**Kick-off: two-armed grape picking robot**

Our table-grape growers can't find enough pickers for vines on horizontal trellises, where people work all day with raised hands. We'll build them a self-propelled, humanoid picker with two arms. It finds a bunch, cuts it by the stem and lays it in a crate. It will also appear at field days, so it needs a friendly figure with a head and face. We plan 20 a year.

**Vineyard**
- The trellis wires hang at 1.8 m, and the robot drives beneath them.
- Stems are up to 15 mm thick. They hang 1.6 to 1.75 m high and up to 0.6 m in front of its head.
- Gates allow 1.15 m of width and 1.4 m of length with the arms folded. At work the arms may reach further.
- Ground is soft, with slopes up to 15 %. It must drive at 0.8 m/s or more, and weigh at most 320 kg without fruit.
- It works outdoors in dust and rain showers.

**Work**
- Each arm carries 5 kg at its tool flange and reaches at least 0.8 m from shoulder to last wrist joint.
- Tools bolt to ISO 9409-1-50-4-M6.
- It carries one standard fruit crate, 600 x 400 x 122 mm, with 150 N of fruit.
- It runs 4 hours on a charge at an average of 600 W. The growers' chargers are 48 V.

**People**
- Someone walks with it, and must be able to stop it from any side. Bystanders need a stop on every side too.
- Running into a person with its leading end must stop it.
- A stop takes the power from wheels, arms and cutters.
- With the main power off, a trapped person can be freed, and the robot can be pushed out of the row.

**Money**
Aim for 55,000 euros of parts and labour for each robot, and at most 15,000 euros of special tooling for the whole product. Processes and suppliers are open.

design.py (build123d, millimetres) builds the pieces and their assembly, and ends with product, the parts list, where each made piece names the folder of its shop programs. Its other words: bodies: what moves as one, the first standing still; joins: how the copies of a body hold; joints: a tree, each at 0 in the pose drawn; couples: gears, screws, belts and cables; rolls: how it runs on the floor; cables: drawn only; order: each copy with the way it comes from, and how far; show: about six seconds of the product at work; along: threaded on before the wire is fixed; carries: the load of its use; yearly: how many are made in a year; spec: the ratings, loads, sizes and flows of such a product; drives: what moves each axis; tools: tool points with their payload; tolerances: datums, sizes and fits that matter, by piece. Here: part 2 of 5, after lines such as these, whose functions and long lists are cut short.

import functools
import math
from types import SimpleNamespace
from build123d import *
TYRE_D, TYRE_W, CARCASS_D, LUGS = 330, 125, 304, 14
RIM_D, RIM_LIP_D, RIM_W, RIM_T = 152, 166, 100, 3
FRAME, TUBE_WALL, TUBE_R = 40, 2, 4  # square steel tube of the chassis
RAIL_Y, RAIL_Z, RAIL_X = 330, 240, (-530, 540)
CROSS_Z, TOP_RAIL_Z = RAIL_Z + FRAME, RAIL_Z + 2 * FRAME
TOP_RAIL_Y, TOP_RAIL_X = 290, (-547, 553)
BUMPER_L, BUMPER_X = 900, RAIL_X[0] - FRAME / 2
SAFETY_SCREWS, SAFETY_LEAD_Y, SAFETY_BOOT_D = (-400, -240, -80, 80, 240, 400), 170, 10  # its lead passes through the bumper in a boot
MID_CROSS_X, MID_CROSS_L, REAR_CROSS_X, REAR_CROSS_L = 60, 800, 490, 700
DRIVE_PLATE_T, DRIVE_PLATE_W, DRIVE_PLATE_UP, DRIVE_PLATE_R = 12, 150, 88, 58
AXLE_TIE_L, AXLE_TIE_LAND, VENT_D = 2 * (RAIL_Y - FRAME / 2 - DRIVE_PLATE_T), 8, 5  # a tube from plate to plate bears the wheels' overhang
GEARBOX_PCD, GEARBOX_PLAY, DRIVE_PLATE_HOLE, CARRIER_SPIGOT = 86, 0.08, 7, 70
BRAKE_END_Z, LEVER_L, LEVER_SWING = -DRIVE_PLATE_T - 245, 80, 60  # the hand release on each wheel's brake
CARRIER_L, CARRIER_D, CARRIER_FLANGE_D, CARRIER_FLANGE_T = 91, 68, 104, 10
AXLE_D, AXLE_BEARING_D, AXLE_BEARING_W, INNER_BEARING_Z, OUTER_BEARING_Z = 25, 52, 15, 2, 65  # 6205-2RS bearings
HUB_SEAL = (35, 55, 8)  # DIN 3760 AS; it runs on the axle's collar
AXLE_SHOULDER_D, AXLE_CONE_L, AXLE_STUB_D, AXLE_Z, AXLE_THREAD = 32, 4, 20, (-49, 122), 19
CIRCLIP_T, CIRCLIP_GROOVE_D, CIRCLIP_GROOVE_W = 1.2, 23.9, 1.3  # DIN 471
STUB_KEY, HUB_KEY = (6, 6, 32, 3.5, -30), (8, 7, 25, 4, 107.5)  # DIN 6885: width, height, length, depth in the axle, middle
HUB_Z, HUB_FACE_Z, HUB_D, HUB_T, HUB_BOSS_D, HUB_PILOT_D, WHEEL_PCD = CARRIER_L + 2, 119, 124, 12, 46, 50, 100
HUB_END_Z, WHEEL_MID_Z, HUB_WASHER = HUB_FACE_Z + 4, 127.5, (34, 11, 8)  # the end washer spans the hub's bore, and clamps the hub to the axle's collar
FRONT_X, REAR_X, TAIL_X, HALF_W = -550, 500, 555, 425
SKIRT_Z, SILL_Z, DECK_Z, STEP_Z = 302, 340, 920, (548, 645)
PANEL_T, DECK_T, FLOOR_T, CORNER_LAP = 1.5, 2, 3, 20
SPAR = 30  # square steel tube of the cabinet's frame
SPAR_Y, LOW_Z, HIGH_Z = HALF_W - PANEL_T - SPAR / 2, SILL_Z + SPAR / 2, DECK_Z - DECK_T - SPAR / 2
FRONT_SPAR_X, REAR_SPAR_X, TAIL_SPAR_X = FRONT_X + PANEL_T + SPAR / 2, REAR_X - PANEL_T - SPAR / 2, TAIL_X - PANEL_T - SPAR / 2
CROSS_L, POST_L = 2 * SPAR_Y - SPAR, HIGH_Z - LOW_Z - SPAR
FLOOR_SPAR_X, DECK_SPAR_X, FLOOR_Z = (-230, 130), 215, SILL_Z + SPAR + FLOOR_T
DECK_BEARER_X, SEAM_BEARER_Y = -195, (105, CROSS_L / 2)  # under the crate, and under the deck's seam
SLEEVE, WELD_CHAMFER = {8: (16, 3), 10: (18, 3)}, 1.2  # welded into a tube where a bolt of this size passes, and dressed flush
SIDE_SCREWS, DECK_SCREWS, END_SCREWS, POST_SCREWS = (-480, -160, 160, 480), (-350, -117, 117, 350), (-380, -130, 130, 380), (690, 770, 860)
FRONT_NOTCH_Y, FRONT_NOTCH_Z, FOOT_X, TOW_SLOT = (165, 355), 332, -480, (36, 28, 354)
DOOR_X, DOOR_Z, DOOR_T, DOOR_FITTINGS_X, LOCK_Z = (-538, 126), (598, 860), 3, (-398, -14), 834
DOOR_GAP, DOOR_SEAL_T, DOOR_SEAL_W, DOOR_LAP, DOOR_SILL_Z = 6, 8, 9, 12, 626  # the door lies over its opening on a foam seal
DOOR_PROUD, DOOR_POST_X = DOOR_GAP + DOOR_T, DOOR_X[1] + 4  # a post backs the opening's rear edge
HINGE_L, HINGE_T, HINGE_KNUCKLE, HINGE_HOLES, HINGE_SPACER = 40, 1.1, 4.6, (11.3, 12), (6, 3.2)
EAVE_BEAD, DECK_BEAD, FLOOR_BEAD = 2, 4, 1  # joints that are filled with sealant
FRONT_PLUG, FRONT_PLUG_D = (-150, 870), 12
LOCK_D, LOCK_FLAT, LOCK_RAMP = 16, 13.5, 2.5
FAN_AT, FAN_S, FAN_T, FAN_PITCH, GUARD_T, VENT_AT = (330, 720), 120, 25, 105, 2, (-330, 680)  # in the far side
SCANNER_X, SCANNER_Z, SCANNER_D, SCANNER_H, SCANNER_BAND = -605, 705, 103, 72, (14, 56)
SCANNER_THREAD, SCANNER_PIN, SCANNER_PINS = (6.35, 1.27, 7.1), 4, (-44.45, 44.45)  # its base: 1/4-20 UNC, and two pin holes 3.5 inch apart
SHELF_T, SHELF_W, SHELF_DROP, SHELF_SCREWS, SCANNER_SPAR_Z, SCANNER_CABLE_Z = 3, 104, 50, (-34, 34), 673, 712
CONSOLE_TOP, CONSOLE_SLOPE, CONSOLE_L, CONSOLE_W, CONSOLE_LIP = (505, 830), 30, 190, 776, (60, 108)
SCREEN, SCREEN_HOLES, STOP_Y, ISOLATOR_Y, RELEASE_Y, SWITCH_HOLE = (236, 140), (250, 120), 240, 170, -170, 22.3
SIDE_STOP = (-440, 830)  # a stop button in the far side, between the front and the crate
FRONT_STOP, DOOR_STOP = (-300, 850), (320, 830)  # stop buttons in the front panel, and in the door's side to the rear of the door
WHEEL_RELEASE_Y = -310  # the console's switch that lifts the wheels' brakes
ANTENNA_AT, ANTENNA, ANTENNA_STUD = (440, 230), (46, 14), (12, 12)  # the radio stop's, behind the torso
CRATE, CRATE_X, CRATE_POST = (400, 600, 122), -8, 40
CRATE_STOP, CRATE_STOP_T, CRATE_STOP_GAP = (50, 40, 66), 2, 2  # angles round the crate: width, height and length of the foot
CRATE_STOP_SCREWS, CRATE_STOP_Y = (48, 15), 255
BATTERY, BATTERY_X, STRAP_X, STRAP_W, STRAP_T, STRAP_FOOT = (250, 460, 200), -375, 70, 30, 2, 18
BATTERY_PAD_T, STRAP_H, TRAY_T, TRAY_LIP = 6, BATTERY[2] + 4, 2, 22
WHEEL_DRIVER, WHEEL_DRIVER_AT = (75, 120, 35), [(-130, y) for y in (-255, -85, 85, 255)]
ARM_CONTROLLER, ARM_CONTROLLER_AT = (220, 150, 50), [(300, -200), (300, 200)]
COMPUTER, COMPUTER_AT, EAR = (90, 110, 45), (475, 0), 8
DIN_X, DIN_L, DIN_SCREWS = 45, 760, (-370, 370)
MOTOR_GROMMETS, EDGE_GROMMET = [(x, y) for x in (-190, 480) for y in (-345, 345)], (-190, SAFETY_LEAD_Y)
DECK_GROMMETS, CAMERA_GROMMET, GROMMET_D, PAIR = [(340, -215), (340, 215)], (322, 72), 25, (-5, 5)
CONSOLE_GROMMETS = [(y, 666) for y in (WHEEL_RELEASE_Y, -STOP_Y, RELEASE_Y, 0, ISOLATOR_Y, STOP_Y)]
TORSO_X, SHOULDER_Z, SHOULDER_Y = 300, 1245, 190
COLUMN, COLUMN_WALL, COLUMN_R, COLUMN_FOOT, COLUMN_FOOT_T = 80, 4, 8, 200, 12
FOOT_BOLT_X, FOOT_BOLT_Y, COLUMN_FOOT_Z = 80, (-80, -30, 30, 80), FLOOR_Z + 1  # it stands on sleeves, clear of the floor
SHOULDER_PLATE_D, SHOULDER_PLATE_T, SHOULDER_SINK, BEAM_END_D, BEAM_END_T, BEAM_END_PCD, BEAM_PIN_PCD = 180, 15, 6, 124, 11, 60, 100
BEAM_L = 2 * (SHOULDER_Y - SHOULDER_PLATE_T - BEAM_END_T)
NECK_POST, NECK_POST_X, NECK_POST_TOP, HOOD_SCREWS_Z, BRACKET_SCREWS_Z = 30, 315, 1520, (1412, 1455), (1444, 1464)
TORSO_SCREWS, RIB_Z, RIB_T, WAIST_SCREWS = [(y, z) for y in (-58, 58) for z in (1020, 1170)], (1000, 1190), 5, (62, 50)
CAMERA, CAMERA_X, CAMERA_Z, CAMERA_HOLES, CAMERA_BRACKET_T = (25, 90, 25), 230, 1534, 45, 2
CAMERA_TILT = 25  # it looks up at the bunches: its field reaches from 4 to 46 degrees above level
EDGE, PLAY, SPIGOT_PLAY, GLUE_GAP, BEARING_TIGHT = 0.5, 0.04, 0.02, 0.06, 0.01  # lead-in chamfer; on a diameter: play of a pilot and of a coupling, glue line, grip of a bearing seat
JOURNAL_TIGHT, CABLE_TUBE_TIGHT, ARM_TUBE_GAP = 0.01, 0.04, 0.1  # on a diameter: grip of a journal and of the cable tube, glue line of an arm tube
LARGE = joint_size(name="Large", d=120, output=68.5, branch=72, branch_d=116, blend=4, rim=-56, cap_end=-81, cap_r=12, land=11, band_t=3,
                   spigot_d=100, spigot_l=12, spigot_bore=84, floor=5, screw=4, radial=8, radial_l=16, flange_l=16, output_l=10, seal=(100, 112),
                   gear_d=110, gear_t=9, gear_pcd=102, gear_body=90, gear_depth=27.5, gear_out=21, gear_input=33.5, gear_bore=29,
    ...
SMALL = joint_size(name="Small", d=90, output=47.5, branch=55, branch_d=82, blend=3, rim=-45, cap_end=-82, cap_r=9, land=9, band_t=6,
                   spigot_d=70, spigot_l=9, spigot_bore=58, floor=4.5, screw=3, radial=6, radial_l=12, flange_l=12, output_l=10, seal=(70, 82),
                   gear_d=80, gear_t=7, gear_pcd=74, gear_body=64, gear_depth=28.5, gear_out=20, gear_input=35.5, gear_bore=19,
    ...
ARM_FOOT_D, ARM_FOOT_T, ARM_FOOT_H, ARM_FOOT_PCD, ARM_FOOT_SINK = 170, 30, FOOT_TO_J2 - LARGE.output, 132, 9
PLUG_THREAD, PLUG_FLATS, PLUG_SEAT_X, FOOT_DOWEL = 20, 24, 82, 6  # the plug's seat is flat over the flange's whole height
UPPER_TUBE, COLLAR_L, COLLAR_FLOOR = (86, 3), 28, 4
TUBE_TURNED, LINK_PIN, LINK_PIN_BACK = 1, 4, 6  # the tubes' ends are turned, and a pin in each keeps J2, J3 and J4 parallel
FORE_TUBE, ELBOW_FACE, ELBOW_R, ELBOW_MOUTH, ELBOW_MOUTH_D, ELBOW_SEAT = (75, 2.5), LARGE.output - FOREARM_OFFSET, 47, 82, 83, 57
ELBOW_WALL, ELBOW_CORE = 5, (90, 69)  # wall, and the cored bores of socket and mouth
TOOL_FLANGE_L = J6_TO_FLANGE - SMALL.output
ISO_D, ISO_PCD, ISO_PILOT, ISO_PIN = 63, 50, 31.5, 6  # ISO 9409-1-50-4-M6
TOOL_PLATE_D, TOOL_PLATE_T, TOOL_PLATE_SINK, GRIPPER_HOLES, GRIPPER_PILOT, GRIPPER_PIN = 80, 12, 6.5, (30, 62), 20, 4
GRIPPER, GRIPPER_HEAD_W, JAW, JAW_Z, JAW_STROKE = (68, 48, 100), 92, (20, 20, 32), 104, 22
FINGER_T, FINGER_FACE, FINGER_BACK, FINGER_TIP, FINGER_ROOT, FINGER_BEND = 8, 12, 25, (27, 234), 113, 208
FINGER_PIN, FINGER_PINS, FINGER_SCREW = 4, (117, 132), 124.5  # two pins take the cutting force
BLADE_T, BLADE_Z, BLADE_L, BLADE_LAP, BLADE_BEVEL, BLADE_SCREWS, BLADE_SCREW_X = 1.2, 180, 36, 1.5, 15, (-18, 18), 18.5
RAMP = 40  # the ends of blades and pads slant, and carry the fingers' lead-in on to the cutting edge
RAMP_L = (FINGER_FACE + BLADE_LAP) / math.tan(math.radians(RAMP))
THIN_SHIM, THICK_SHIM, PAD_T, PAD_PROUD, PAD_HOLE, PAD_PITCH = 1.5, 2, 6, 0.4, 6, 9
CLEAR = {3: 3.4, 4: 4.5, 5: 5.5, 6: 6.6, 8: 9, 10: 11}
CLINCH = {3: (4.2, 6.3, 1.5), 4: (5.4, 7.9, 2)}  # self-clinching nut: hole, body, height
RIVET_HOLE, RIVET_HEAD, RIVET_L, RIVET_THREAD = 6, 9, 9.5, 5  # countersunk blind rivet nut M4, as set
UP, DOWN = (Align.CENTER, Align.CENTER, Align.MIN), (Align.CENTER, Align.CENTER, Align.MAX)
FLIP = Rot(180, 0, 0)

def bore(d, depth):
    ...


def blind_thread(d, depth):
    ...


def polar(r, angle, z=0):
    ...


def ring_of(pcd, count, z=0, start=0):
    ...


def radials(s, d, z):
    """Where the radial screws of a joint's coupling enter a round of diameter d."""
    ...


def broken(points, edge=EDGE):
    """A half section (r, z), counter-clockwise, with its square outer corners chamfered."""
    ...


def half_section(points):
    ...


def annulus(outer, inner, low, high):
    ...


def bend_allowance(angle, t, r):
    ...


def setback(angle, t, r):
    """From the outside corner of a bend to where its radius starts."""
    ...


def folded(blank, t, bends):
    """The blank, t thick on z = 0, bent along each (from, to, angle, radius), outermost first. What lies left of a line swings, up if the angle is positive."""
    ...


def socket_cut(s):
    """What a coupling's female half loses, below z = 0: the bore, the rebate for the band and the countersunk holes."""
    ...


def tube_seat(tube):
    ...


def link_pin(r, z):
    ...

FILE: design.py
def collar_section(s, tube):
    """A tube's end: the spigot lies above z = 0, the tube is bonded in below."""
    spigot, seat, inner, r = (s.spigot_d - SPIGOT_PLAY) / 2, tube_seat(tube) / 2, min(s.spigot_bore / 2, tube[0] / 2 - tube[1]), tube[0] / 2
    flare = [(r + 3.3, -COLLAR_L), (r + 4.8, -18), (s.branch_d / 2, -COLLAR_FLOOR)] if s is LARGE else [(s.branch_d / 2 - 1, -COLLAR_L), (s.branch_d / 2, -COLLAR_FLOOR)]
    return broken([(seat, -COLLAR_L), *flare, (s.branch_d / 2, 0), (spigot, 0), (spigot, s.spigot_l), (inner, s.spigot_l), (inner, -COLLAR_FLOOR), (seat, -COLLAR_FLOOR)])


def collar_pin(s):
    return link_pin(UPPER_TUBE[0] / 2 + 4.2 if s is LARGE else s.branch_d / 2 - 0.75, LINK_PIN_BACK - COLLAR_L)


def make_collar(s, tube):
    with BuildPart() as collar:
        revolve(half_section(collar_section(s, tube)), Axis.Z)
        with Locations(*[place * Pos(0, 0, 1) for place in radials(s, s.spigot_d, s.land / 2)]):
            bore(s.screw, 14)
        with Locations(collar_pin(s) * Pos(0, 0, 1)):
            bore(LINK_PIN, 8)
    return collar.part


def elbow_body(wall=0, stock=0):
    """The elbow's dome with its mouth along x, or the room in it."""
    r, low, foot = (ELBOW_CORE[0] if wall else LARGE.branch_d) / 2, ELBOW_FACE - stock, ELBOW_FACE + LARGE.land + 0.5
    waist, shoulder, crown = (ELBOW_R + 3 - 1.3 * wall, 0), polar(ELBOW_R + 2 - 1.2 * wall, 42)[:2], (4, ELBOW_R + 1 - wall)
    with BuildPart() as body:
        with BuildSketch(Plane.XZ.rotated((0, 0, 180))):
            with BuildLine():
                Polyline(crown, (0, crown[1]), (0, low), (r, low), (r, foot))
                Spline((r, foot), waist, shoulder, crown, tangents=((0, 1), (-1, 0.06)))
            make_face()
        revolve(axis=Axis.Z)
        with Locations(Rot(0, 90, 0)):
            Cylinder((ELBOW_CORE[1] if wall else ELBOW_MOUTH_D) / 2, ELBOW_MOUTH + stock, align=UP, rotation=(0, 0, 180))
        if not wall:
            fillet([e for e in body.edges() if e.geom_type not in (GeomType.CIRCLE, GeomType.LINE) and e.center().X > 5], 4)
    return body.part


ELBOW_SOCKET, ELBOW_PIN = Pos(0, 0, ELBOW_FACE) * FLIP, Pos(ELBOW_MOUTH - LINK_PIN_BACK, 0, ELBOW_MOUTH_D / 2)


def make_elbow():
    with BuildPart() as elbow:
        add(elbow_body())
        add(elbow_body(ELBOW_WALL, 1), mode=Mode.SUBTRACT)
        with Locations(ELBOW_SOCKET):
            add(socket_cut(LARGE), mode=Mode.SUBTRACT)
        with Locations(Pos(ELBOW_MOUTH, 0, 0) * Rot(0, 90, 0)):
            bore(tube_seat(FORE_TUBE), ELBOW_MOUTH - ELBOW_SEAT)
            Cone(tube_seat(FORE_TUBE) / 2, tube_seat(FORE_TUBE) / 2 + EDGE, EDGE, align=DOWN, mode=Mode.SUBTRACT)
        with Locations(ELBOW_PIN):
            bore(LINK_PIN, 7)
    return elbow.part


def tool_flange_section():
    s, low = SMALL, -TOOL_FLANGE_L
    return broken([(s.spigot_d / 2, low), (s.rebate_d / 2, low), (s.rebate_d / 2, low + s.land), (s.branch_d / 2, low + s.land), (s.branch_d / 2, -11), (s.branch_d / 2 - 4, -6),
                   (ISO_D / 2, -6), (ISO_D / 2, 0), (ISO_PILOT / 2, 0), (ISO_PILOT / 2, -6), (10, -6), (10, -17), (s.spigot_d / 2, -17)])


TOOL_SOCKET = Pos(0, 0, -TOOL_FLANGE_L) * FLIP


def make_tool_flange():
    with BuildPart() as flange:
        revolve(half_section(tool_flange_section()), Axis.Z)
        with Locations(TOOL_SOCKET):
            add(socket_cut(SMALL), mode=Mode.SUBTRACT)
        with Locations(*ring_of(ISO_PCD, 4, 0, 45)):  # ISO 9409-1-50-4-M6
            blind_thread(6, 11)
        with Locations((ISO_PCD / 2, 0, 0)):
            bore(ISO_PIN, 7)
            bore(ISO_PIN - 0.2, 8)
    return flange.part


# ==== Tools

def tool_plate_section():
    pilot, seat = (ISO_PILOT - PLAY) / 2, GRIPPER_PILOT / 2
    return broken([(seat, -4), (pilot, -4), (pilot, 0), (TOOL_PLATE_D / 2, 0), (TOOL_PLATE_D / 2, TOOL_PLATE_T), (seat, TOOL_PLATE_T)])


GRIPPER_PIN_PLACE = Pos(-ISO_PCD / 2, 0, TOOL_PLATE_T)


def make_tool_plate():
    with BuildPart() as plate:
        revolve(half_section(tool_plate_section()), Axis.Z)
        with Locations(*ring_of(ISO_PCD, 4, TOOL_PLATE_T, 45)):
            bore(CLEAR[6], TOOL_PLATE_T)
            bore(11, TOOL_PLATE_SINK)
        with Locations((ISO_PCD / 2, 0, TOOL_PLATE_T)):
            bore(ISO_PIN + 0.03, TOOL_PLATE_T)
        with Locations(GRIPPER_PIN_PLACE):
            bore(GRIPPER_PIN, TOOL_PLATE_T)
        with Locations((0, 0, TOOL_PLATE_T)), GridLocations(*GRIPPER_HOLES, 2, 2):
            bore(4, TOOL_PLATE_T)
    return plate.part


def make_gripper_case():
    w, h, length = GRIPPER
    with BuildPart() as case:
        with BuildSketch(Plane.XY.offset(TOOL_PLATE_T)):
            RectangleRounded(GRIPPER_HOLES[0] + 12, GRIPPER_HOLES[1] + 10, 5)
            with GridLocations(*GRIPPER_HOLES, 2, 2):
                Circle(CLEAR[4] / 2, mode=Mode.SUBTRACT)
        extrude(amount=6)
        with BuildSketch(Plane.XY.offset(TOOL_PLATE_T)):
            RectangleRounded(w, h, 8)
        extrude(amount=length - 24)
        with BuildSketch(Plane.XY.offset(TOOL_PLATE_T + length)):
            RectangleRounded(GRIPPER_HEAD_W, h - 4, 4)
        extrude(amount=-24)
        with Locations((0, 0, TOOL_PLATE_T)):  # pilot and pin hole
            Cylinder((GRIPPER_PILOT - PLAY) / 2, 3, align=DOWN)
        with Locations(GRIPPER_PIN_PLACE * FLIP):
            bore(GRIPPER_PIN + 0.03, 5)
        with Locations((0, 0, JAW_Z)):  # the jaws' guide and the room for their racks
            Box(2 * (1 + JAW_STROKE + JAW[0]), JAW[1] + 0.1, 20, align=UP, mode=Mode.SUBTRACT)
            Box(2 * (1 + JAW_STROKE + JAW[0]), 16.2, 6.1, align=DOWN, mode=Mode.SUBTRACT)
            with Locations((0, 0, 0.5)):
                Box(2, JAW[1] + 1, TOOL_PLATE_T + length - JAW_Z - 0.5, align=UP)
        with Locations(Pos(0, -h / 2, 40) * Rot(90, 0, 0)):  # socket for the tool cable
            Cylinder(6, 10, align=UP)
        with Locations(Pos(0, h / 2, 60) * Rot(-90, 0, 0)):  # knob that opens the jaws by hand
            Cylinder(9, 10, align=UP)
    return case.part


def jaw_hole(z):
    return Pos(1 + JAW[0] / 2, JAW[1] / 2, z) * Rot(-90, 0, 0)


def make_gripper_jaw():
    """Drawn shut, on the +x side, with its rack."""
    with BuildPart() as jaw:
        with Locations((1 + JAW[0] / 2, 0, JAW_Z)):
            Box(*JAW, align=UP)
        with Locations((1 + JAW[0], 0.1, JAW_Z)):
            Box(2 * JAW[0] + JAW_STROKE, 7.9, 6, align=(Align.MAX, Align.MIN, Align.MAX))
        with Locations(jaw_hole(FINGER_SCREW)):
            bore(4, JAW[1])
        with Locations(*[jaw_hole(z) for z in FINGER_PINS]):
            bore(FINGER_PIN, JAW[1])
    return jaw.part


def finger_holes():
    """The hole for the jaw's screw, those for its pins, and tapped ones for the blades."""
    return [(1 + JAW[0] / 2, FINGER_SCREW)], [(1 + JAW[0] / 2, z) for z in FINGER_PINS], [(BLADE_SCREW_X, BLADE_Z + z) for z in BLADE_SCREWS]


def finger_outline():
    root, grip = FINGER_ROOT, BLADE_Z + BLADE_L / 2 + RAMP_L
    with BuildSketch() as outline:
        with BuildLine():
            Polyline((FINGER_FACE, grip), (FINGER_FACE, 152), (2, 138), (2, root), (20, root), (20, 136), (FINGER_BACK, 148), (FINGER_BACK, FINGER_BEND))
            TangentArc((FINGER_BACK, FINGER_BEND), (FINGER_TIP[0] + 5, FINGER_TIP[1] - 6), tangent=(0, 1))
            Line((FINGER_TIP[0] + 5, FINGER_TIP[1] - 6), FINGER_TIP)
            TangentArc((FINGER_FACE, grip), FINGER_TIP, tangent=polar(1, 100 - RAMP))  # the curve that leads a stem onto the blades' ramps
        make_face()
        fillet([v for v in outline.vertices() if 130 < v.Y < 160], 8)
        fillet([v for v in outline.vertices() if v.Y < root + 1 or v.Y > FINGER_TIP[1] - 7], 2)
    return outline.sketch


def make_finger():
    with BuildPart() as finger:
        extrude(finger_outline(), FINGER_T, dir=(0, 0, 1))
        for d, holes in zip((CLEAR[4], FINGER_PIN + 0.03, 3), finger_holes()):
            with Locations(*[(x, y, FINGER_T) for x, y in holes]):
                bore(d, FINGER_T)
    return finger.part


def blade_blank(inner):
    """A blade, or from the finger's face on a shim. Both ends are alike, so one blade serves either way up."""
    slope, end = math.tan(math.radians(RAMP)), BLADE_L / 2 + RAMP_L + 2
    half = [(inner, BLADE_L / 2 + (inner + BLADE_LAP) / slope), (FINGER_FACE + 2 * slope, end), (FINGER_BACK, end)]
    with BuildSketch() as blank:
        Polygon(*[(x, -y) for x, y in half], *half[::-1], align=None)
        fillet(blank.vertices().group_by(Axis.X)[-1], 4)
        with Locations(*[(BLADE_SCREW_X, y) for y in BLADE_SCREWS]):
            Circle(CLEAR[3] / 2, mode=Mode.SUBTRACT)
    return blank.sketch


def make_blade():
    with BuildPart() as blade:
        extrude(blade_blank(-BLADE_LAP), BLADE_T)
        with BuildSketch(Plane.XZ):
            Polygon((-BLADE_LAP, 0), (BLADE_T / math.tan(math.radians(BLADE_BEVEL)) - BLADE_LAP, BLADE_T), (-BLADE_LAP, BLADE_T), align=None)
        extrude(amount=BLADE_L, both=True, mode=Mode.SUBTRACT)
    return blade.part


def make_shim(t):
    with BuildPart() as shim:
        extrude(blade_blank(FINGER_FACE), t)
    return shim.part


def pad_blank():
    """Its holes let it give: it grips a thin stem, and lets the blades through a thick one."""
    back, tip = -BLADE_L / 2 - 2, BLADE_L / 2 + (FINGER_FACE + PAD_PROUD) / math.tan(math.radians(RAMP))
    with BuildSketch() as blank:
        Polygon((-PAD_PROUD, back), (FINGER_FACE, back), (FINGER_FACE, tip), (-PAD_PROUD, BLADE_L / 2), align=None)
        fillet(blank.vertices(), 0.5)
        with Locations(((FINGER_FACE - PAD_PROUD) / 2, 0)):
            with GridLocations(0, PAD_PITCH, 1, 4):
                Circle(PAD_HOLE / 2, mode=Mode.SUBTRACT)
    return blank.sketch


# ==== Frames

def tube_holes(size, side=(), top=(), back=()):
    """Places on a square tube's +y, +z and -y faces."""
    return [Pos(x, size / 2, 0) * Rot(-90, 0, 0) for x in side] + [Pos(x, 0, size / 2) for x in top] + [Pos(x, -size / 2, 0) * Rot(90, 0, 0) for x in back]


def square_tube(size, length, through=(), bolt=8, sleeve=None, plain=(), wall=TUBE_WALL, r=TUBE_R, **faces):
    return SimpleNamespace(size=size, length=length, wall=wall, r=r, nuts=tube_holes(size, **faces), bolts=tube_holes(size, top=through), plain=plain,
                           sleeve=sleeve, sleeve_hole=SLEEVE[bolt][0])


def make_tube(t):
    """A square tube along x, with countersunk holes for rivet nuts, holes for sleeves from top to bottom, and plain ones."""
    with BuildPart() as tube:
        with BuildSketch(Plane.YZ):
            RectangleRounded(t.size, t.size, t.r)
            RectangleRounded(t.size - 2 * t.wall, t.size - 2 * t.wall, t.r - t.wall, mode=Mode.SUBTRACT)
        extrude(amount=t.length / 2, both=True)
        for place in t.nuts:
            with Locations(place):
                CounterSinkHole(RIVET_HOLE / 2, RIVET_HEAD / 2, t.wall + 1, 90)
        for place in t.bolts:
            with Locations(place, FLIP * place):
                CounterSinkHole(t.sleeve_hole / 2, t.sleeve_hole / 2 + WELD_CHAMFER, t.wall + 1, 90)
        for place, d, depth in t.plain:
            with Locations(place):
                bore(d, depth)
    return tube.part


def span(ends):
    return ends[1] - ends[0]


def middle(ends):
    return (ends[0] + ends[1]) / 2


FRAME_BOLTS_X, BOLTS_Y = (*FLOOR_SPAR_X, TAIL_SPAR_X), (-TOP_RAIL_Y, TOP_RAIL_Y)
SILL_ENDS, EAVE_ENDS = (FRONT_X + 2 * PANEL_T, TAIL_X - PANEL_T), (FRONT_X + 2 * PANEL_T, REAR_X - PANEL_T)
POST_Z, BEAM_TOP, COLUMN_ENDS = (LOW_Z + HIGH_Z) / 2, SHOULDER_Z + COLUMN / 2, (COLUMN_FOOT_Z + COLUMN_FOOT_T, SHOULDER_Z - COLUMN / 2)
NECK_MID = (BEAM_TOP + NECK_POST_TOP) / 2
TUBES = {
    "Side rail": square_tube(FRAME, span(RAIL_X)),
    "Top rail": square_tube(FRAME, span(TOP_RAIL_X), through=[x - middle(TOP_RAIL_X) for x in FRAME_BOLTS_X], sleeve="Rail sleeve"),
    "Lower bumper": square_tube(FRAME, BUMPER_L, side=SAFETY_SCREWS, plain=[(*tube_holes(FRAME, side=[SAFETY_LEAD_Y]), SAFETY_BOOT_D + 1, FRAME)]),
    "Upper bumper": square_tube(FRAME, BUMPER_L),
    "Middle cross tube": square_tube(FRAME, MID_CROSS_L),
    "Rear cross tube": square_tube(FRAME, REAR_CROSS_L),
    "Axle tie": square_tube(FRAME, AXLE_TIE_L, plain=[(Pos(0, 0, -FRAME / 2) * FLIP, VENT_D, TUBE_WALL)]),
    "Column bearer": square_tube(FRAME, 2 * TOP_RAIL_Y - FRAME, through=FOOT_BOLT_Y, bolt=10, sleeve="Column sleeve"),
    "Sill tube": square_tube(SPAR, span(SILL_ENDS), side=SIDE_SCREWS),
    "Eave tube": square_tube(SPAR, span(EAVE_ENDS), side=SIDE_SCREWS),
    "Front post": square_tube(SPAR, POST_L),
    "Door post": square_tube(SPAR, POST_L),
    "Rear post": square_tube(SPAR, POST_L, top=[z - POST_Z for z in POST_SCREWS]),
    "Front spar": square_tube(SPAR, CROSS_L, side=END_SCREWS, top=DECK_SCREWS),
    "Floor spar": square_tube(SPAR, CROSS_L, through=BOLTS_Y, sleeve="Spar sleeve"),
    "Tail spar": square_tube(SPAR, CROSS_L, side=END_SCREWS, through=BOLTS_Y, sleeve="Spar sleeve"),
    "Deck spar": square_tube(SPAR, CROSS_L, top=DECK_SCREWS),
    "Scanner spar": square_tube(SPAR, CROSS_L, side=SHELF_SCREWS),
    "Deck bearer": square_tube(SPAR, CROSS_L),
    "Seam bearer": square_tube(SPAR, span(SEAM_BEARER_Y)),
    "Column": square_tube(COLUMN, span(COLUMN_ENDS), wall=COLUMN_WALL, r=COLUMN_R),
    "Shoulder beam": square_tube(COLUMN, BEAM_L, wall=COLUMN_WALL, r=COLUMN_R),
    "Neck post": square_tube(NECK_POST, NECK_POST_TOP - BEAM_TOP, side=[z - NECK_MID for z in HOOD_SCREWS_Z], back=[z - NECK_MID for z in BRACKET_SCREWS_Z]),
}
SLEEVES = {"Rail sleeve": (SLEEVE[8], FRAME), "Spar sleeve": (SLEEVE[8], SPAR), "Column sleeve": (SLEEVE[10], COLUMN_FOOT_Z - TOP_RAIL_Z + FRAME / 2)}
FOOT_POINTS = [(x, y) for x in (-FOOT_BOLT_X, FOOT_BOLT_X) for y in FOOT_BOLT_Y]


def make_flat(blank, t, threads=(), d=4):
    """A plate from its outline, with tapped holes."""
    with BuildPart() as plate:
        extrude(blank, t)
        for x, y in threads:
            with Locations((x, y, t)):
                bore(d, t)
    return plate.part


def holes(d, points):
    with Locations(*points):
        Circle(d / 2, mode=Mode.SUBTRACT)


def drive_plate_blank():
    with BuildSketch() as blank:
        Polygon((-DRIVE_PLATE_R, -DRIVE_PLATE_R), (DRIVE_PLATE_R, -DRIVE_PLATE_R), (DRIVE_PLATE_W / 2, DRIVE_PLATE_UP), (-DRIVE_PLATE_W / 2, DRIVE_PLATE_UP), align=None)
        fillet(blank.vertices().group_by(Axis.Y)[0], 25)
        with Locations((0, RAIL_Z - TYRE_D / 2)):  # the axle tie is welded on all round
            RectangleRounded(FRAME + 2 * AXLE_TIE_LAND, FRAME + 2 * AXLE_TIE_LAND, AXLE_TIE_LAND)
        holes(CARRIER_SPIGOT + 0.6, [(0, 0)])
    return blank.sketch


def make_drive_plate():
    with BuildPart() as plate:
        extrude(drive_plate_blank(), DRIVE_PLATE_T)
        with Locations(*ring_of(GEARBOX_PCD, 4, DRIVE_PLATE_T, 45)):
            bore(DRIVE_PLATE_HOLE, DRIVE_PLATE_T)
    return plate.part


def column_foot_blank():
    with BuildSketch() as blank:
        RectangleRounded(COLUMN_FOOT, COLUMN_FOOT, 10)
        holes(CLEAR[10] + 1, FOOT_POINTS)
        holes(30, [(0, 0)])  # vent
    return blank.sketch


def beam_end_blank():
    with BuildSketch() as blank:
        Circle(BEAM_END_D / 2)
        holes(20, [(0, 0)])  # vent
    return blank.sketch


def make_beam_end():
    """Both are faced, tapped and reamed in line after welding."""
    with BuildPart() as plate:
        extrude(beam_end_blank(), BEAM_END_T)
        with Locations(*ring_of(BEAM_END_PCD, 4, BEAM_END_T, 45)):
            bore(8, BEAM_END_T)
        with Locations(*ring_of(BEAM_PIN_PCD, 2, BEAM_END_T)):
            bore(FOOT_DOWEL, BEAM_END_T)
    return plate.part


def shoulder_plate_section():
    return broken([(10, 0), (SHOULDER_PLATE_D / 2, 0), (SHOULDER_PLATE_D / 2, SHOULDER_PLATE_T), (10, SHOULDER_PLATE_T)], 1)


def make_shoulder_plate():
    with BuildPart() as plate:
        revolve(half_section(shoulder_plate_section()), Axis.Z)
        with Locations(*ring_of(BEAM_END_PCD, 4, SHOULDER_PLATE_T, 45)):
            bore(CLEAR[8], SHOULDER_PLATE_T)
            bore(14, SHOULDER_SINK)
        with Locations(*ring_of(ARM_FOOT_PCD, 4, SHOULDER_PLATE_T, 45)):
            bore(8, SHOULDER_PLATE_T)
        with Locations(*ring_of(ARM_FOOT_PCD, 2, SHOULDER_PLATE_T, 90)):
            bore(FOOT_DOWEL, SHOULDER_PLATE_T)
        with Locations(*ring_of(BEAM_PIN_PCD, 2, SHOULDER_PLATE_T)):
            bore(FOOT_DOWEL + 0.03, SHOULDER_PLATE_T)
    return plate.part


# ==== Wheels: z runs outward from the drive plate's outer face

def carrier_section():
    seat, low, step = (AXLE_BEARING_D - BEARING_TIGHT) / 2, 0.5 - DRIVE_PLATE_T, INNER_BEARING_Z + AXLE_BEARING_W
    seal, seal_z = HUB_SEAL[1] / 2, CARRIER_L - HUB_SEAL[2]
    return broken([(seat, low), (CARRIER_SPIGOT / 2, low), (CARRIER_SPIGOT / 2, 0), (CARRIER_FLANGE_D / 2, 0), (CARRIER_FLANGE_D / 2, CARRIER_FLANGE_T), (CARRIER_D / 2, CARRIER_FLANGE_T),
                   (CARRIER_D / 2, CARRIER_L), (seal, CARRIER_L), (seal, seal_z), (seat, seal_z), (seat, OUTER_BEARING_Z), (seat - 3, OUTER_BEARING_Z), (seat - 3, step), (seat, step)])


def make_carrier():
    with BuildPart() as carrier:
        revolve(half_section(carrier_section()), Axis.Z)
        with Locations(*ring_of(GEARBOX_PCD, 4, CARRIER_FLANGE_T, 45)):
            bore(CLEAR[6], CARRIER_FLANGE_T)
    return carrier.part


def make_hub_seal():
    """Sealing lip and dust lip, with grease between them; its air side is at z = 0."""
    lip, seat, w = HUB_SEAL[0] / 2, HUB_SEAL[1] / 2, HUB_SEAL[2]
    with BuildPart() as seal:
        revolve(half_section([(lip + 1.8, 0), (seat - 0.6, 0), (seat, 0.8), (seat, w - 0.8), (seat - 0.4, w), (seat - 2.6, w), (seat - 2.6, 2.2), (lip + 2.6, 2.2),
                              (lip + 2.8, w - 0.4), (lip + 1.8, w - 0.4), (lip, 5.6), (lip + 1.6, 2.2), (lip, 0.8), (lip, 0.4)]), Axis.Z)
    return seal.part


AXLE_SHOULDER_Z = OUTER_BEARING_Z + AXLE_BEARING_W


def axle_section(stock=0):
    """A cone leads the seal's lips onto the collar, which is hardened and then ground."""
    r, stub, hub, collar = (AXLE_D + JOURNAL_TIGHT) / 2, (AXLE_STUB_D - PLAY) / 2, (AXLE_D - PLAY) / 2, HUB_SEAL[0] / 2 + stock
    return broken([(0, AXLE_Z[0]), (stub, AXLE_Z[0]), (stub, -2.5), (r, -2.5), (r, AXLE_SHOULDER_Z), (AXLE_SHOULDER_D / 2, AXLE_SHOULDER_Z),
                   (collar, AXLE_SHOULDER_Z + AXLE_CONE_L * (1 + 2 * stock / (HUB_SEAL[0] - AXLE_SHOULDER_D))), (collar, HUB_Z - EDGE - stock), (collar - EDGE - stock, HUB_Z),
                   (hub, HUB_Z), (hub, AXLE_Z[1]), (0, AXLE_Z[1])])


def key_place(key, d):
    """On the floor of a keyway, which looks to +x."""
    return Pos(d / 2 - key[3], 0, key[4]) * Rot(0, 90, 0)


def make_axle():
    with BuildPart() as axle:
        revolve(half_section(axle_section()), Axis.Z)
        revolve(annulus(AXLE_D + 2, CIRCLIP_GROOVE_D, INNER_BEARING_Z - CIRCLIP_GROOVE_W, INNER_BEARING_Z), Axis.Z, mode=Mode.SUBTRACT)
        for key, d in ((STUB_KEY, AXLE_STUB_D), (HUB_KEY, AXLE_D)):
            with BuildSketch(key_place(key, d)):
                SlotOverall(key[2], key[0])
            extrude(amount=key[1], mode=Mode.SUBTRACT)
        with Locations((0, 0, AXLE_Z[1])):
            blind_thread(10, AXLE_THREAD)
    return axle.part


HUB_KEYWAY_TO = AXLE_D / 2 + 3.3


def hub_section():
    r, pilot = AXLE_D / 2, HUB_PILOT_D / 2 - 0.1
    return broken([(r, HUB_Z), (HUB_BOSS_D / 2, HUB_Z), (HUB_BOSS_D / 2, HUB_FACE_Z - HUB_T), (HUB_D / 2, HUB_FACE_Z - HUB_T), (HUB_D / 2, HUB_FACE_Z), (pilot, HUB_FACE_Z), (pilot, HUB_END_Z), (r, HUB_END_Z)])


def make_hub():
    with BuildPart() as hub:
        revolve(half_section(hub_section()), Axis.Z)
        with Locations((HUB_KEYWAY_TO / 2, 0, HUB_Z)):
            Box(HUB_KEYWAY_TO, HUB_KEY[0], HUB_END_Z - HUB_Z, align=UP, mode=Mode.SUBTRACT)
        with Locations(*ring_of(WHEEL_PCD, 4, HUB_FACE_Z, 45)):  # four M10 on 100
            bore(10, HUB_T)
    return hub.part


def hub_washer_section():
    outer, inner, t = HUB_WASHER
    return broken([(inner / 2, 0), (outer / 2, 0), (outer / 2, t), (inner / 2, t)], 0.3)


def make_hub_washer():
    with BuildPart() as washer:
        revolve(half_section(hub_washer_section()), Axis.Z)
    return washer.part


def make_rim():
    low, high, r = WHEEL_MID_Z - RIM_W / 2, WHEEL_MID_Z + RIM_W / 2, RIM_D / 2
    with BuildPart() as rim:
        revolve(half_section([(HUB_PILOT_D / 2, HUB_FACE_Z), (r - RIM_T - 6, HUB_FACE_Z), (r - RIM_T, HUB_FACE_Z - 12), (r - RIM_T, low - 1), (r + 2, low - 6), (RIM_LIP_D / 2, low - 6), (RIM_LIP_D / 2, low), (r, low),
                              (r, high), (RIM_LIP_D / 2, high), (RIM_LIP_D / 2, high + 6), (r + 2, high + 6), (r - RIM_T, high + 1), (r - RIM_T, HUB_FACE_Z + 20),
                              (r - RIM_T - 8, HUB_FACE_Z + RIM_T), (HUB_PILOT_D / 2, HUB_FACE_Z + RIM_T)]), Axis.Z)
        with Locations(*ring_of(WHEEL_PCD, 4, HUB_FACE_Z + RIM_T, 45)):
            bore(CLEAR[10], RIM_T)
    return rim.part


def make_tyre():
    """13 x 5.00-6, with chevron lugs."""
    bead, w, crown, tread = RIM_W / 2, TYRE_W / 2, CARCASS_D / 2, TYRE_D / 2
    with BuildSketch(Plane.XZ) as carcass:
        with BuildLine():
            Polyline((RIM_LIP_D / 2 + 1, -bead), (RIM_D / 2, -bead), (RIM_D / 2, bead), (RIM_LIP_D / 2 + 1, bead))
            ThreePointArc((RIM_LIP_D / 2 + 1, bead), (116, w), (crown - 9, bead))
            ThreePointArc((crown - 9, bead), (crown, 0), (crown - 9, -bead))
            ThreePointArc((crown - 9, -bead), (116, -w), (RIM_LIP_D / 2 + 1, -bead))
        make_face()
    with BuildPart() as lug:
        with BuildSketch(Plane.YZ.offset(118)):
            Polygon((-36, 1), (-26, -7), (18, 36), (32, w - 4), (16, w - 4), (4, 41), align=None)
        extrude(amount=TYRE_D)
        Cylinder(tread, 2 * TYRE_W, mode=Mode.INTERSECT)
        split(bisect_by=Plane(Rot(0, 0, 7) * Pos(tread, 0, 32) * Rot(0, 70, 0)), keep=Keep.BOTTOM)  # the shoulder falls away
    air = [(RIM_D / 2 - 1, bead - 7), (116, w - 8), (crown - 15, bead - 7), (crown - 7, 0)]
    with BuildPart() as tyre:
        revolve(carcass.sketch, Axis.Z)
        with PolarLocations(0, LUGS, start_angle=5):
            add(lug.part)
        with PolarLocations(0, LUGS, start_angle=5 + 180 / LUGS):
            add(lug.part.mirror(Plane.XY))
        revolve(half_section([(r, -z) for r, z in air] + air[-2::-1]), Axis.Z, mode=Mode.SUBTRACT)
    return tyre.part


def make_gear_motor():
    """Planetary gearbox with a hollow output, servo motor, brake and encoder."""
    face = -DRIVE_PLATE_T
    with BuildPart() as case:
        pilot = (AXLE_BEARING_D - GEARBOX_PLAY) / 2
        revolve(half_section([(0, face - 95), (45, face - 95), (45, face - 16), (51, face - 16), (51, face), (pilot, face), (pilot, face + 3), (17.7, face + 3), (17.7, face - 45), (0, face - 45)]), Axis.Z)
        with BuildSketch(Plane.XY.offset(face - 95)):
            RectangleRounded(62, 62, 8)
        extrude(amount=-125)
        with Locations((0, 0, BRAKE_END_Z)):
            Cylinder(28, 25, align=UP)
        with Locations((0, 31, face - 200)):
            Box(26, 30, 30)
        with Locations(*ring_of(GEARBOX_PCD, 4, face, 45)):
            bore(6, 14)
    return case.part

def make_brake_lever():
    """Swung to its other end, its cam lifts the brake and latches there, so that the robot can be pushed."""
    with BuildPart() as lever:
        with Locations((0, 0, BRAKE_END_Z - 0.2)):
            Cylinder(14, 8, align=DOWN)
        with BuildSketch(Plane.XY.offset(BRAKE_END_Z - 4.2)), Locations((0, -LEVER_L / 2)):
            SlotCenterToCenter(LEVER_L, 14, 90)
        extrude(amount=-4)
        with Locations((0, -LEVER_L, BRAKE_END_Z - 4.2)):
            Cylinder(7, 22, align=DOWN)
    return lever.part


def make_gear_motor_output():
    with BuildPart() as sleeve:
        revolve(annulus(35, AXLE_STUB_D, -DRIVE_PLATE_T - 44.5, 3 - DRIVE_PLATE_T), Axis.Z)
        with Locations(((AXLE_STUB_D / 2 + 2.8) / 2, 0, 0)):
            Box(AXLE_STUB_D / 2 + 2.8, STUB_KEY[0] + 0.04, 60, align=DOWN, mode=Mode.SUBTRACT)
    return sleeve.part


# ==== Cabinet: the side panels and the door are drawn in x and height

SIDE_POINTS = [(middle(ends) + x, z) for ends, z in ((SILL_ENDS, LOW_Z), (EAVE_ENDS, HIGH_Z)) for x in SIDE_SCREWS]
PANEL_TOP, HINGE_Z = DECK_Z - DECK_T - EAVE_BEAD, DOOR_Z[0] - 1
CORNER_BEND = bend_allowance(90, PANEL_T, PANEL_T)


def hinge_points(side):
    return [(x + along, HINGE_Z + side * HINGE_HOLES[0]) for x in DOOR_FITTINGS_X for along in (-HINGE_HOLES[1], HINGE_HOLES[1])]


def fan_points(at=FAN_AT):
    return [(at[0] + x * FAN_PITCH / 2, at[1] + z * FAN_PITCH / 2) for x in (-1, 1) for z in (-1, 1)]


def round_opening(gap):
    """The door's opening, or a line that stands a gap off it."""
    heights = DOOR_SILL_Z, DOOR_Z[1] - DOOR_LAP
    with BuildSketch() as outline, Locations((middle(DOOR_X), middle(heights))):
        RectangleRounded(span(DOOR_X) + 2 * (gap - DOOR_LAP), span(heights) + 2 * gap, 3 + gap)
    return outline.sketch


def side_panel_sheet(side):
    line = FRONT_X + 2 * PANEL_T - CORNER_BEND / 2
    edge = line - CORNER_BEND / 2 - CORNER_LAP + 2 * PANEL_T
    with BuildSketch() as blank:
        Polygon((edge, SKIRT_Z), (FOOT_X, SKIRT_Z), (FOOT_X, SILL_Z), (TAIL_X, SILL_Z), (TAIL_X, STEP_Z[0]), (REAR_X, STEP_Z[1]), (REAR_X, PANEL_TOP), (edge, PANEL_TOP), align=None)
        holes(CLEAR[4] + 0.5, SIDE_POINTS)
        if side < 0:
            add(round_opening(0), mode=Mode.SUBTRACT)
            holes(CLINCH[3][0], hinge_points(-1))
            holes(SWITCH_HOLE, [DOOR_STOP])
        else:  # the stop button's hole, the fan's grille and the air inlet
            holes(SWITCH_HOLE, [SIDE_STOP])
            holes(CLEAR[4], fan_points() + fan_points(VENT_AT))
            with Locations(FAN_AT, VENT_AT), GridLocations(0, 11, 1, 8):
                SlotOverall(92, 6, mode=Mode.SUBTRACT)
    return blank.sketch, PANEL_T, [((line, SKIRT_Z), (line, PANEL_TOP), side * 90, PANEL_T)]


def door_blank():
    """Aluminium, so that it drops open gently."""
    with BuildSketch() as blank:
        with Locations((middle(DOOR_X), middle(DOOR_Z))):
            RectangleRounded(span(DOOR_X), span(DOOR_Z), 3)
        holes(CLINCH[3][0], hinge_points(1))
        for x in DOOR_FITTINGS_X:  # two flats keep each lock from turning
            with BuildSketch(mode=Mode.SUBTRACT), Locations((x, LOCK_Z)):
                Circle(LOCK_D / 2 + 0.15)
                Rectangle(LOCK_FLAT + 0.3, 2 * LOCK_D, mode=Mode.INTERSECT)
    return blank.sketch


def door_seal_blank():
    """Drawn free; the locks squeeze it by a quarter."""
    with BuildSketch() as blank:
        add(round_opening((DOOR_LAP + DOOR_SEAL_W) / 2))
        add(round_opening((DOOR_LAP - DOOR_SEAL_W) / 2), mode=Mode.SUBTRACT)
    return blank.sketch


FRONT_POINTS = [(y, z) for y in END_SCREWS for z in (LOW_Z, HIGH_Z)]
SHELF_POINTS = [(y, SCANNER_SPAR_Z) for y in SHELF_SCREWS]
SCANNER_GROMMET = (-70, SCANNER_CABLE_Z)


def front_panel_blank():
    with BuildSketch() as blank:
        with Locations((0, (SKIRT_Z + PANEL_TOP) / 2)):
            Rectangle(2 * (HALF_W - CORNER_LAP - 1), PANEL_TOP - SKIRT_Z)
        with Locations(*[(side * middle(FRONT_NOTCH_Y), SKIRT_Z) for side in (-1, 1)]):
            RectangleRounded(span(FRONT_NOTCH_Y), 2 * (FRONT_NOTCH_Z - SKIRT_Z), 2, mode=Mode.SUBTRACT)
        with Locations((0, TOW_SLOT[2])):
            RectangleRounded(*TOW_SLOT[:2], 2, mode=Mode.SUBTRACT)
        holes(CLEAR[4] + 0.5, FRONT_POINTS + SHELF_POINTS)
        holes(GROMMET_D, [SCANNER_GROMMET])
        holes(FRONT_PLUG_D, [FRONT_PLUG])
        holes(SWITCH_HOLE, [FRONT_STOP])
    return blank.sketch


def rear_panel_sheet():
    angle, half = math.degrees(math.atan2(TAIL_X - REAR_X, span(STEP_Z))), HALF_W - PANEL_T - 0.5
    zone, inner, outer = bend_allowance(angle, PANEL_T, PANEL_T), setback(angle, 0, PANEL_T), setback(angle, PANEL_T, PANEL_T)
    upper = STEP_Z[1] + inner - zone / 2
    lower = upper - zone - (math.hypot(TAIL_X - REAR_X, span(STEP_Z)) - inner - outer)
    edge = lower - zone / 2 - (STEP_Z[0] - outer - SILL_Z)
    with BuildSketch() as blank:
        with Locations((0, (edge + PANEL_TOP) / 2)):
            Rectangle(2 * half, PANEL_TOP - edge)
        holes(CLEAR[4] + 0.5, [(y, z) for y in (-SPAR_Y, SPAR_Y) for z in POST_SCREWS] + [(y, edge + LOW_Z - SILL_Z) for y in END_SCREWS])
        holes(GROMMET_D, CONSOLE_GROMMETS)
    return blank.sketch, PANEL_T, [((half, lower), (-half, lower), -angle, PANEL_T), ((half, upper), (-half, upper), angle, PANEL_T)]


CONSOLE_PLACE = Location(Plane((CONSOLE_TOP[0], 0, CONSOLE_TOP[1]), x_dir=(0, 1, 0), z_dir=(polar(1, CONSOLE_SLOPE)[0], 0, polar(1, CONSOLE_SLOPE)[1]))) * Pos(0, 0, -PANEL_T)
CONSOLE_MID = -105
SCREEN_POINTS = [(x * SCREEN_HOLES[0] / 2, CONSOLE_MID + y * SCREEN_HOLES[1] / 2) for x in (-1, 1) for y in (-1, 1)]


def console_sheet():
    """A sloping face with two cheeks, a tab on each, and a lip below."""
    t, cos, sin = PANEL_T, *polar(1, CONSOLE_SLOPE)[:2]
    face, wall, lip = CONSOLE_W / 2 - 2 * t, REAR_X + 2 * t, bend_allowance(CONSOLE_LIP[0], t, t)
    foot = setback(CONSOLE_LIP[0], t, t) - CONSOLE_L

    def cheek(x, z):
        out, down = x - CONSOLE_TOP[0], CONSOLE_TOP[1] - z
        return (face + CORNER_BEND - 2 * t + down * sin - out * cos, -out * sin - down * cos)

    tab, reach, hole = (POST_SCREWS[1] + 12, POST_SCREWS[0] - 12), HALF_W - 5 - CONSOLE_W / 2 - t, SPAR_Y - CONSOLE_W / 2 - t
    top = cheek(wall, CONSOLE_TOP[1] - 28)
    half = [(face, 0), (face, top[1]), top, cheek(wall, tab[0]), cheek(wall - CORNER_BEND - reach, tab[0]), cheek(wall - CORNER_BEND - reach, tab[1]), cheek(wall, tab[1]),
            cheek(wall, STEP_Z[1] + 1), cheek(REAR_X + 45, STEP_Z[1] - 73), (face + CORNER_BEND + 1, foot + 3), (face - 3, foot + 3), (face - 3, foot - lip - CONSOLE_LIP[1])]
    with BuildSketch() as blank:
        Polygon(*[(-x, y) for x, y in half], *half[::-1], align=None)
        holes(CLEAR[4] + 1, [(side * x, y) for side in (-1, 1) for x, y in (cheek(wall - CORNER_BEND - hole, z) for z in POST_SCREWS[:2])])
        holes(SWITCH_HOLE, [(y, CONSOLE_MID) for y in (-STOP_Y, STOP_Y, ISOLATOR_Y, RELEASE_Y, WHEEL_RELEASE_Y)])
        holes(CLINCH[3][0], SCREEN_POINTS)
        with Locations((0, CONSOLE_MID)):
            RectangleRounded(*SCREEN, 2, mode=Mode.SUBTRACT)
    a, b = (cheek(wall - CORNER_BEND / 2, z) for z in tab)
    line = face + CORNER_BEND / 2
    return blank.sketch, t, [(a, b, 90, t), ((-b[0], b[1]), (-a[0], a[1]), 90, t), ((face - 3, foot - lip / 2), (3 - face, foot - lip / 2), -CONSOLE_LIP[0], t),
                             ((line, top[1]), (line, foot + 3), -90, t), ((-line, foot + 3), (-line, top[1]), -90, t)]


def deck_points(side):
    return [(x, y) for x in ((FRONT_SPAR_X, DECK_SPAR_X) if side < 0 else (REAR_SPAR_X,)) for y in DECK_SCREWS]


def waist_points(side):
    return [(TORSO_X + side * WAIST_SCREWS[0], y) for y in (-WAIST_SCREWS[1], WAIST_SCREWS[1])]


# Each looks with its x to the crate
CRATE_STOPS = [Pos(CRATE_X, 0, DECK_Z) * Rot(0, 0, turn) * Pos(-CRATE[turn // 90 % 2] / 2 - CRATE_STOP_GAP, y, 0)
               for turn, row in ((0, (-CRATE_STOP_Y, CRATE_STOP_Y)), (90, (0,)), (180, (-CRATE_STOP_Y, CRATE_STOP_Y)), (270, (0,))) for y in row]


def crate_stop_points():
    return [tuple((place * Pos(-CRATE_STOP_SCREWS[0], y, 0)).position)[:2] for place in CRATE_STOPS for y in (-CRATE_STOP_SCREWS[1], CRATE_STOP_SCREWS[1])]


def crate_stop_sheet():
    """An angle whose upright has its outside at x = 0; its foot lies away from the crate."""
    (width, height, foot), t, zone = CRATE_STOP, CRATE_STOP_T, bend_allowance(90, CRATE_STOP_T, CRATE_STOP_T)
    ends, line = (-foot, zone + height - 4 * t), zone / 2 - 2 * t
    with BuildSketch() as blank:
        with Locations((middle(ends), 0)):
            RectangleRounded(span(ends), width, 5)
        holes(CLEAR[4] + 0.5, [(-CRATE_STOP_SCREWS[0], y) for y in (-CRATE_STOP_SCREWS[1], CRATE_STOP_SCREWS[1])])
    return blank.sketch, t, [((line, width / 2), (line, -width / 2), 90, t)]


def deck_nuts(side):
    return waist_points(side) + (crate_stop_points() if side < 0 else [])


def deck_blank(side):
    """The deck parts at the column: the front half or the rear half."""
    ends = (FRONT_X, TORSO_X - DECK_BEAD / 2) if side < 0 else (TORSO_X + DECK_BEAD / 2, REAR_X)
    with BuildSketch() as blank:
        with Locations((middle(ends), 0)):
            Rectangle(span(ends), 2 * HALF_W)
        fillet(blank.vertices().group_by(Axis.X)[-(side > 0)], 3)
        with Locations((TORSO_X, 0)):
            RectangleRounded(COLUMN + 2 * DECK_BEAD, COLUMN + 2 * DECK_BEAD, COLUMN_R + DECK_BEAD, mode=Mode.SUBTRACT)
        holes(CLEAR[4] + 0.5, deck_points(side))
        holes(CLINCH[4][0], deck_nuts(side))
        if side > 0:
            holes(GROMMET_D, [*DECK_GROMMETS, CAMERA_GROMMET])
            holes(ANTENNA_STUD[0] + 0.5, [ANTENNA_AT])
    return blank.sketch


def make_deck_sealant():
    """The bead between deck and panels, along the deck's seam and round the column."""
    length = REAR_X - FRONT_X
    with BuildPart() as bead:
        with BuildSketch(Plane.XY.offset(PANEL_TOP)), Locations(((FRONT_X + REAR_X) / 2, 0)):
            RectangleRounded(length, 2 * HALF_W, 2 * PANEL_T)
            RectangleRounded(length - 2 * PANEL_T, 2 * (HALF_W - PANEL_T), PANEL_T, mode=Mode.SUBTRACT)
        extrude(amount=EAVE_BEAD)
        with BuildSketch(Plane.XY.offset(DECK_Z - DECK_T)), Locations((TORSO_X, 0)):
            Rectangle(DECK_BEAD, 2 * HALF_W)
            RectangleRounded(COLUMN + 2 * DECK_BEAD, COLUMN + 2 * DECK_BEAD, COLUMN_R + DECK_BEAD)
            RectangleRounded(COLUMN, COLUMN, COLUMN_R, mode=Mode.SUBTRACT)
        extrude(amount=DECK_T)
    return bead.part


def make_floor_sealant():
    """The bead between the floor's edge and a sill"""
    with BuildPart() as bead:
        with Locations((middle(SILL_ENDS), 0, FLOOR_Z)):
            Box(span(SILL_ENDS) - 10, FLOOR_BEAD, FLOOR_T + 2 * TUBE_R, align=DOWN)
        with Locations(*[(x, 0, LOW_Z) for x in (FRONT_SPAR_X, *FRAME_BOLTS_X)]):
            Box(SPAR, SPAR, SPAR, mode=Mode.SUBTRACT)
    return bead.part


def make_console_sealant():
    """The bead that leads water from the rear panel onto the console's face"""
    (x, z), (back, down, _) = CONSOLE_TOP, polar(PANEL_T, CONSOLE_SLOPE)
    with BuildPart() as bead:
        with BuildSketch(Plane.XZ):
            Polygon((REAR_X, z - down), (x - back, z - down), (x, z), (REAR_X, z + 6), align=None)
        extrude(amount=CONSOLE_W / 2 - 2 * PANEL_T, both=True)
    return bead.part


def ear_points(at, size):
    return [(at[0] + x * (size[0] / 2 - 15), at[1] + y * (size[1] / 2 + EAR)) for x, y in ((-1, -1), (1, 1))]


CASES = [("Wheel driver", at, WHEEL_DRIVER) for at in WHEEL_DRIVER_AT] + [("Arm controller", at, ARM_CONTROLLER) for at in ARM_CONTROLLER_AT] + [("Computer", COMPUTER_AT, COMPUTER)]
STRAP_POINTS = [(BATTERY_X + x, side * (BATTERY[1] / 2 + STRAP_FOOT)) for x in (-STRAP_X, STRAP_X) for side in (-1, 1)]
FLOOR_NUTS = [p for _, at, size in CASES for p in ear_points(at, size)] + [(DIN_X, y) for y in DIN_SCREWS] + STRAP_POINTS


def floor_blank():
    with BuildSketch() as blank:
        with Locations((middle(SILL_ENDS), 0)):
            RectangleRounded(span(SILL_ENDS) - 2, CROSS_L - 2 * FLOOR_BEAD, 4)
        holes(SLEEVE[10][0] + 4, [(TORSO_X + x, y) for x, y in FOOT_POINTS])
        holes(CLINCH[4][0], FLOOR_NUTS)
        holes(CLEAR[8] + 1, [(x, y) for x in FRAME_BOLTS_X for y in BOLTS_Y])
        holes(CLEAR[4] + 1, [(FRONT_SPAR_X, y) for y in DECK_SCREWS])
        holes(GROMMET_D, [*MOTOR_GROMMETS, EDGE_GROMMET])
    return blank.sketch


def tray_sheet():
    """Its lips stop the battery fore and aft."""
    t, zone, w = TRAY_T, bend_allowance(90, TRAY_T, TRAY_T), BATTERY[1] / 2 + STRAP_FOOT + 10
    line = BATTERY[0] / 2 + 0.5 + zone / 2
    with BuildSketch() as blank:
        RectangleRounded(2 * (line + zone / 2 + TRAY_LIP - 2 * t), 2 * w, 4)
        holes(CLEAR[4] + 0.5, [(x - BATTERY_X, y) for x, y in STRAP_POINTS])
    return blank.sketch, t, [((side * line, side * w), (side * line, -side * w), 90, t) for side in (-1, 1)]


def strap_sheet():
    """A hat that holds the battery down; it is drawn on its pad."""
    t, zone = STRAP_T, bend_allowance(90, STRAP_T, STRAP_T)
    knee = BATTERY[1] / 2 + 1 - t + zone / 2
    ankle = knee + zone + STRAP_H - 3 * t
    hole = ankle + zone / 2 + STRAP_FOOT - 1 - 2 * t
    with BuildSketch() as blank:
        RectangleRounded(STRAP_W, 2 * (hole + 10), 3)
        holes(CLEAR[4] + 1, [(0, -hole), (0, hole)])
    return blank.sketch, t, [((-side * STRAP_W / 2, side * y), (side * STRAP_W / 2, side * y), angle, t) for y, angle in ((ankle, 90), (knee, -90)) for side in (-1, 1)]


def battery_pad_blank():
    with BuildSketch() as blank:
        RectangleRounded(STRAP_W, BATTERY[1] - 20, 3)
    return blank.sketch


def shelf_sheet():
    """The scanner's bracket with its two cheeks, drawn from the scanner's middle."""
    t, zone, flat = SHELF_T, bend_allowance(90, SHELF_T, SHELF_T), SHELF_W / 2 - 2 * SHELF_T
    line = FRONT_X - SCANNER_X - 2 * t + zone / 2
    drop = lambda z: line + zone / 2 + SCANNER_Z - 2 * t - z
    root, foot = line - zone / 2 - t, flat + zone + SHELF_DROP - 2 * t
    half = [(0, flat), (0, flat + zone + 12), (root - 12, foot), (root, foot), (root, flat), (drop(SCANNER_Z - SHELF_DROP), flat)]
    with BuildSketch() as blank:
        with BuildLine():
            Polyline((-8, flat), *half, *[(x, -y) for x, y in half[::-1]], (-8, -flat))
            ThreePointArc((-8, -flat), (-SHELF_W / 2, 0), (-8, flat))
        make_face()
        fillet(blank.vertices().group_by(Axis.X)[-1], 5)
        holes(CLEAR[6], [(0, 0)])
        holes(CLEAR[4] + 0.5, [(drop(z), y) for y, z in SHELF_POINTS])
    cheek = flat + zone / 2
    return blank.sketch, t, [((0, cheek), (root, cheek), -90, t), ((root, -cheek), (0, -cheek), -90, t), ((line, flat), (line, -flat), -90, t)]


def make_scanner_bracket():
    with BuildPart() as bracket:
        add(folded(*shelf_sheet()))
        with Locations(*[(x, 0, SHELF_T) for x in SCANNER_PINS]):
            bore(SCANNER_PIN, SHELF_T)
    return bracket.part


CAMERA_PLACE, CAMERA_WEB, CAMERA_BRACKET_W = Pos(CAMERA_X, 0, CAMERA_Z) * Rot(0, CAMERA_TILT, 0), -20, 60


def before_camera(x):
    """A plane square to the camera's axis, a distance behind its middle."""
    return Plane(CAMERA_PLACE * Plane.YZ.offset(x).location)


def camera_bracket_sheet():
    """A Z from the neck post's front to the camera's back; its web lies along the camera's axis."""
    t, w, angle, (cos, sin, _) = CAMERA_BRACKET_T, CAMERA_BRACKET_W / 2, 90 - CAMERA_TILT, polar(1, CAMERA_TILT)
    zones = bend_allowance(90, t, t), bend_allowance(angle, t, t)
    corner = (NECK_POST_X - NECK_POST / 2 - CAMERA_X - (CAMERA_WEB + t) * sin) / cos
    front, back = CAMERA[0] / 2 + 2 * t - zones[0] / 2, corner - setback(angle, t, t) + zones[1] / 2
    up = lambda height: front - zones[0] / 2 - (height - CAMERA_WEB - 2 * t)
    down = lambda z: back + zones[1] / 2 + CAMERA_Z - corner * sin + (CAMERA_WEB + t) * cos - setback(angle, t, t) - z
    ends = (up(10), down(BRACKET_SCREWS_Z[0] - 9))
    with BuildSketch() as blank:
        with Locations((middle(ends), 0)):
            RectangleRounded(span(ends), 2 * w, 3)
        holes(CLEAR[3], [(up(0), y) for y in (-CAMERA_HOLES / 2, CAMERA_HOLES / 2)])
        holes(CLEAR[4], [(down(z), 0) for z in BRACKET_SCREWS_Z])
    return blank.sketch, t, [((front, -w), (front, w), 90, t), ((back, w), (back, -w), -angle, t)]


def make_bent(sheet):
    with BuildPart() as piece:
        add(folded(*sheet))
    return piece.part


def make_hinge_leaf(side):
    """The pin runs along x; the fixed leaf, at -y, carries it."""
    pitch, r = HINGE_L / 3, HINGE_KNUCKLE / 2
    with BuildPart() as leaf:
        with Locations((0, side * (10 + r / 2 + 0.1), 0)):
            Box(HINGE_L, 20 - r - 0.2, HINGE_T, align=UP)
        for x in ((-pitch, pitch) if side < 0 else (0,)):
            with Locations((x, side * (r / 2 + 0.15), 0)):
                Box(pitch - 0.1, r + 0.3, HINGE_T, align=UP)
            with Locations(Pos(x, 0, r) * Rot(0, 90, 0)):
                Cylinder(r, pitch - 0.1)
        with Locations(Pos(0, 0, r) * Rot(0, 90, 0)):
            Cylinder(1.2 + 0.03 * (side > 0), HINGE_L - 0.1, mode=Mode.ADD if side < 0 else Mode.SUBTRACT)
        with Locations(*[(x, side * HINGE_HOLES[0], HINGE_T) for x in (-HINGE_HOLES[1], HINGE_HOLES[1])]):
            bore(CLEAR[3], HINGE_T)
    return leaf.part


def make_lock_barrel():
    with BuildPart() as barrel:
        with BuildSketch():
            Circle(LOCK_D / 2)
            Rectangle(LOCK_FLAT, 2 * LOCK_D, mode=Mode.INTERSECT)
        extrude(amount=-16)
        Cylinder(9.5, 2, align=UP)
        Hole(5.55)
    return barrel.part


def make_lock_plug():
    with BuildPart() as plug:
        with Locations((0, 0, 2)):
            Cylinder(5.5, 18.2, align=DOWN)
        Box(7, 7, 19, align=DOWN)
        with BuildSketch(Plane.YZ):
            with Locations((0, 5)):
                Rectangle(7, 8)
            with Locations((0, 17)):
                Circle(10)
            with Locations((0, 22)):
                Circle(2.5, mode=Mode.SUBTRACT)
        extrude(amount=1, both=True)
        with Locations((0, -12, 22)):
            Torus(10, 0.8)
        with BuildSketch(Plane.YZ), Locations((-27, 22)):
            Circle(8)
            Rectangle(28, 6, align=(Align.MAX, Align.CENTER))
        extrude(amount=1, both=True)
    return plug.part


def make_lock_cam():
    """Cranked, and drawn pointing up; the edges of its tongue are bent back as ramps that draw the door in against its seal."""
    grip = DOOR_PROUD + PANEL_T
    tongue = [(-9.5, -grip - LOCK_RAMP), (-2, -grip), (2, -grip), (9.5, -grip - LOCK_RAMP)]
    with BuildPart() as cam:
        with BuildSketch(Plane.YZ):
            Polygon((-7, -16.2), (-7, -18.2), (15, -18.2), (15, -grip - 2), (13, -grip - 2), (13, -16.2), align=None)
        extrude(amount=6.5, both=True)
        with BuildSketch(Plane.XZ.offset(-13)):
            Polygon(*tongue, *[(x, z - 2) for x, z in tongue[::-1]], align=None)
        extrude(amount=-17)
        Box(7, 7, 19, align=DOWN, mode=Mode.SUBTRACT)
    return cam.part
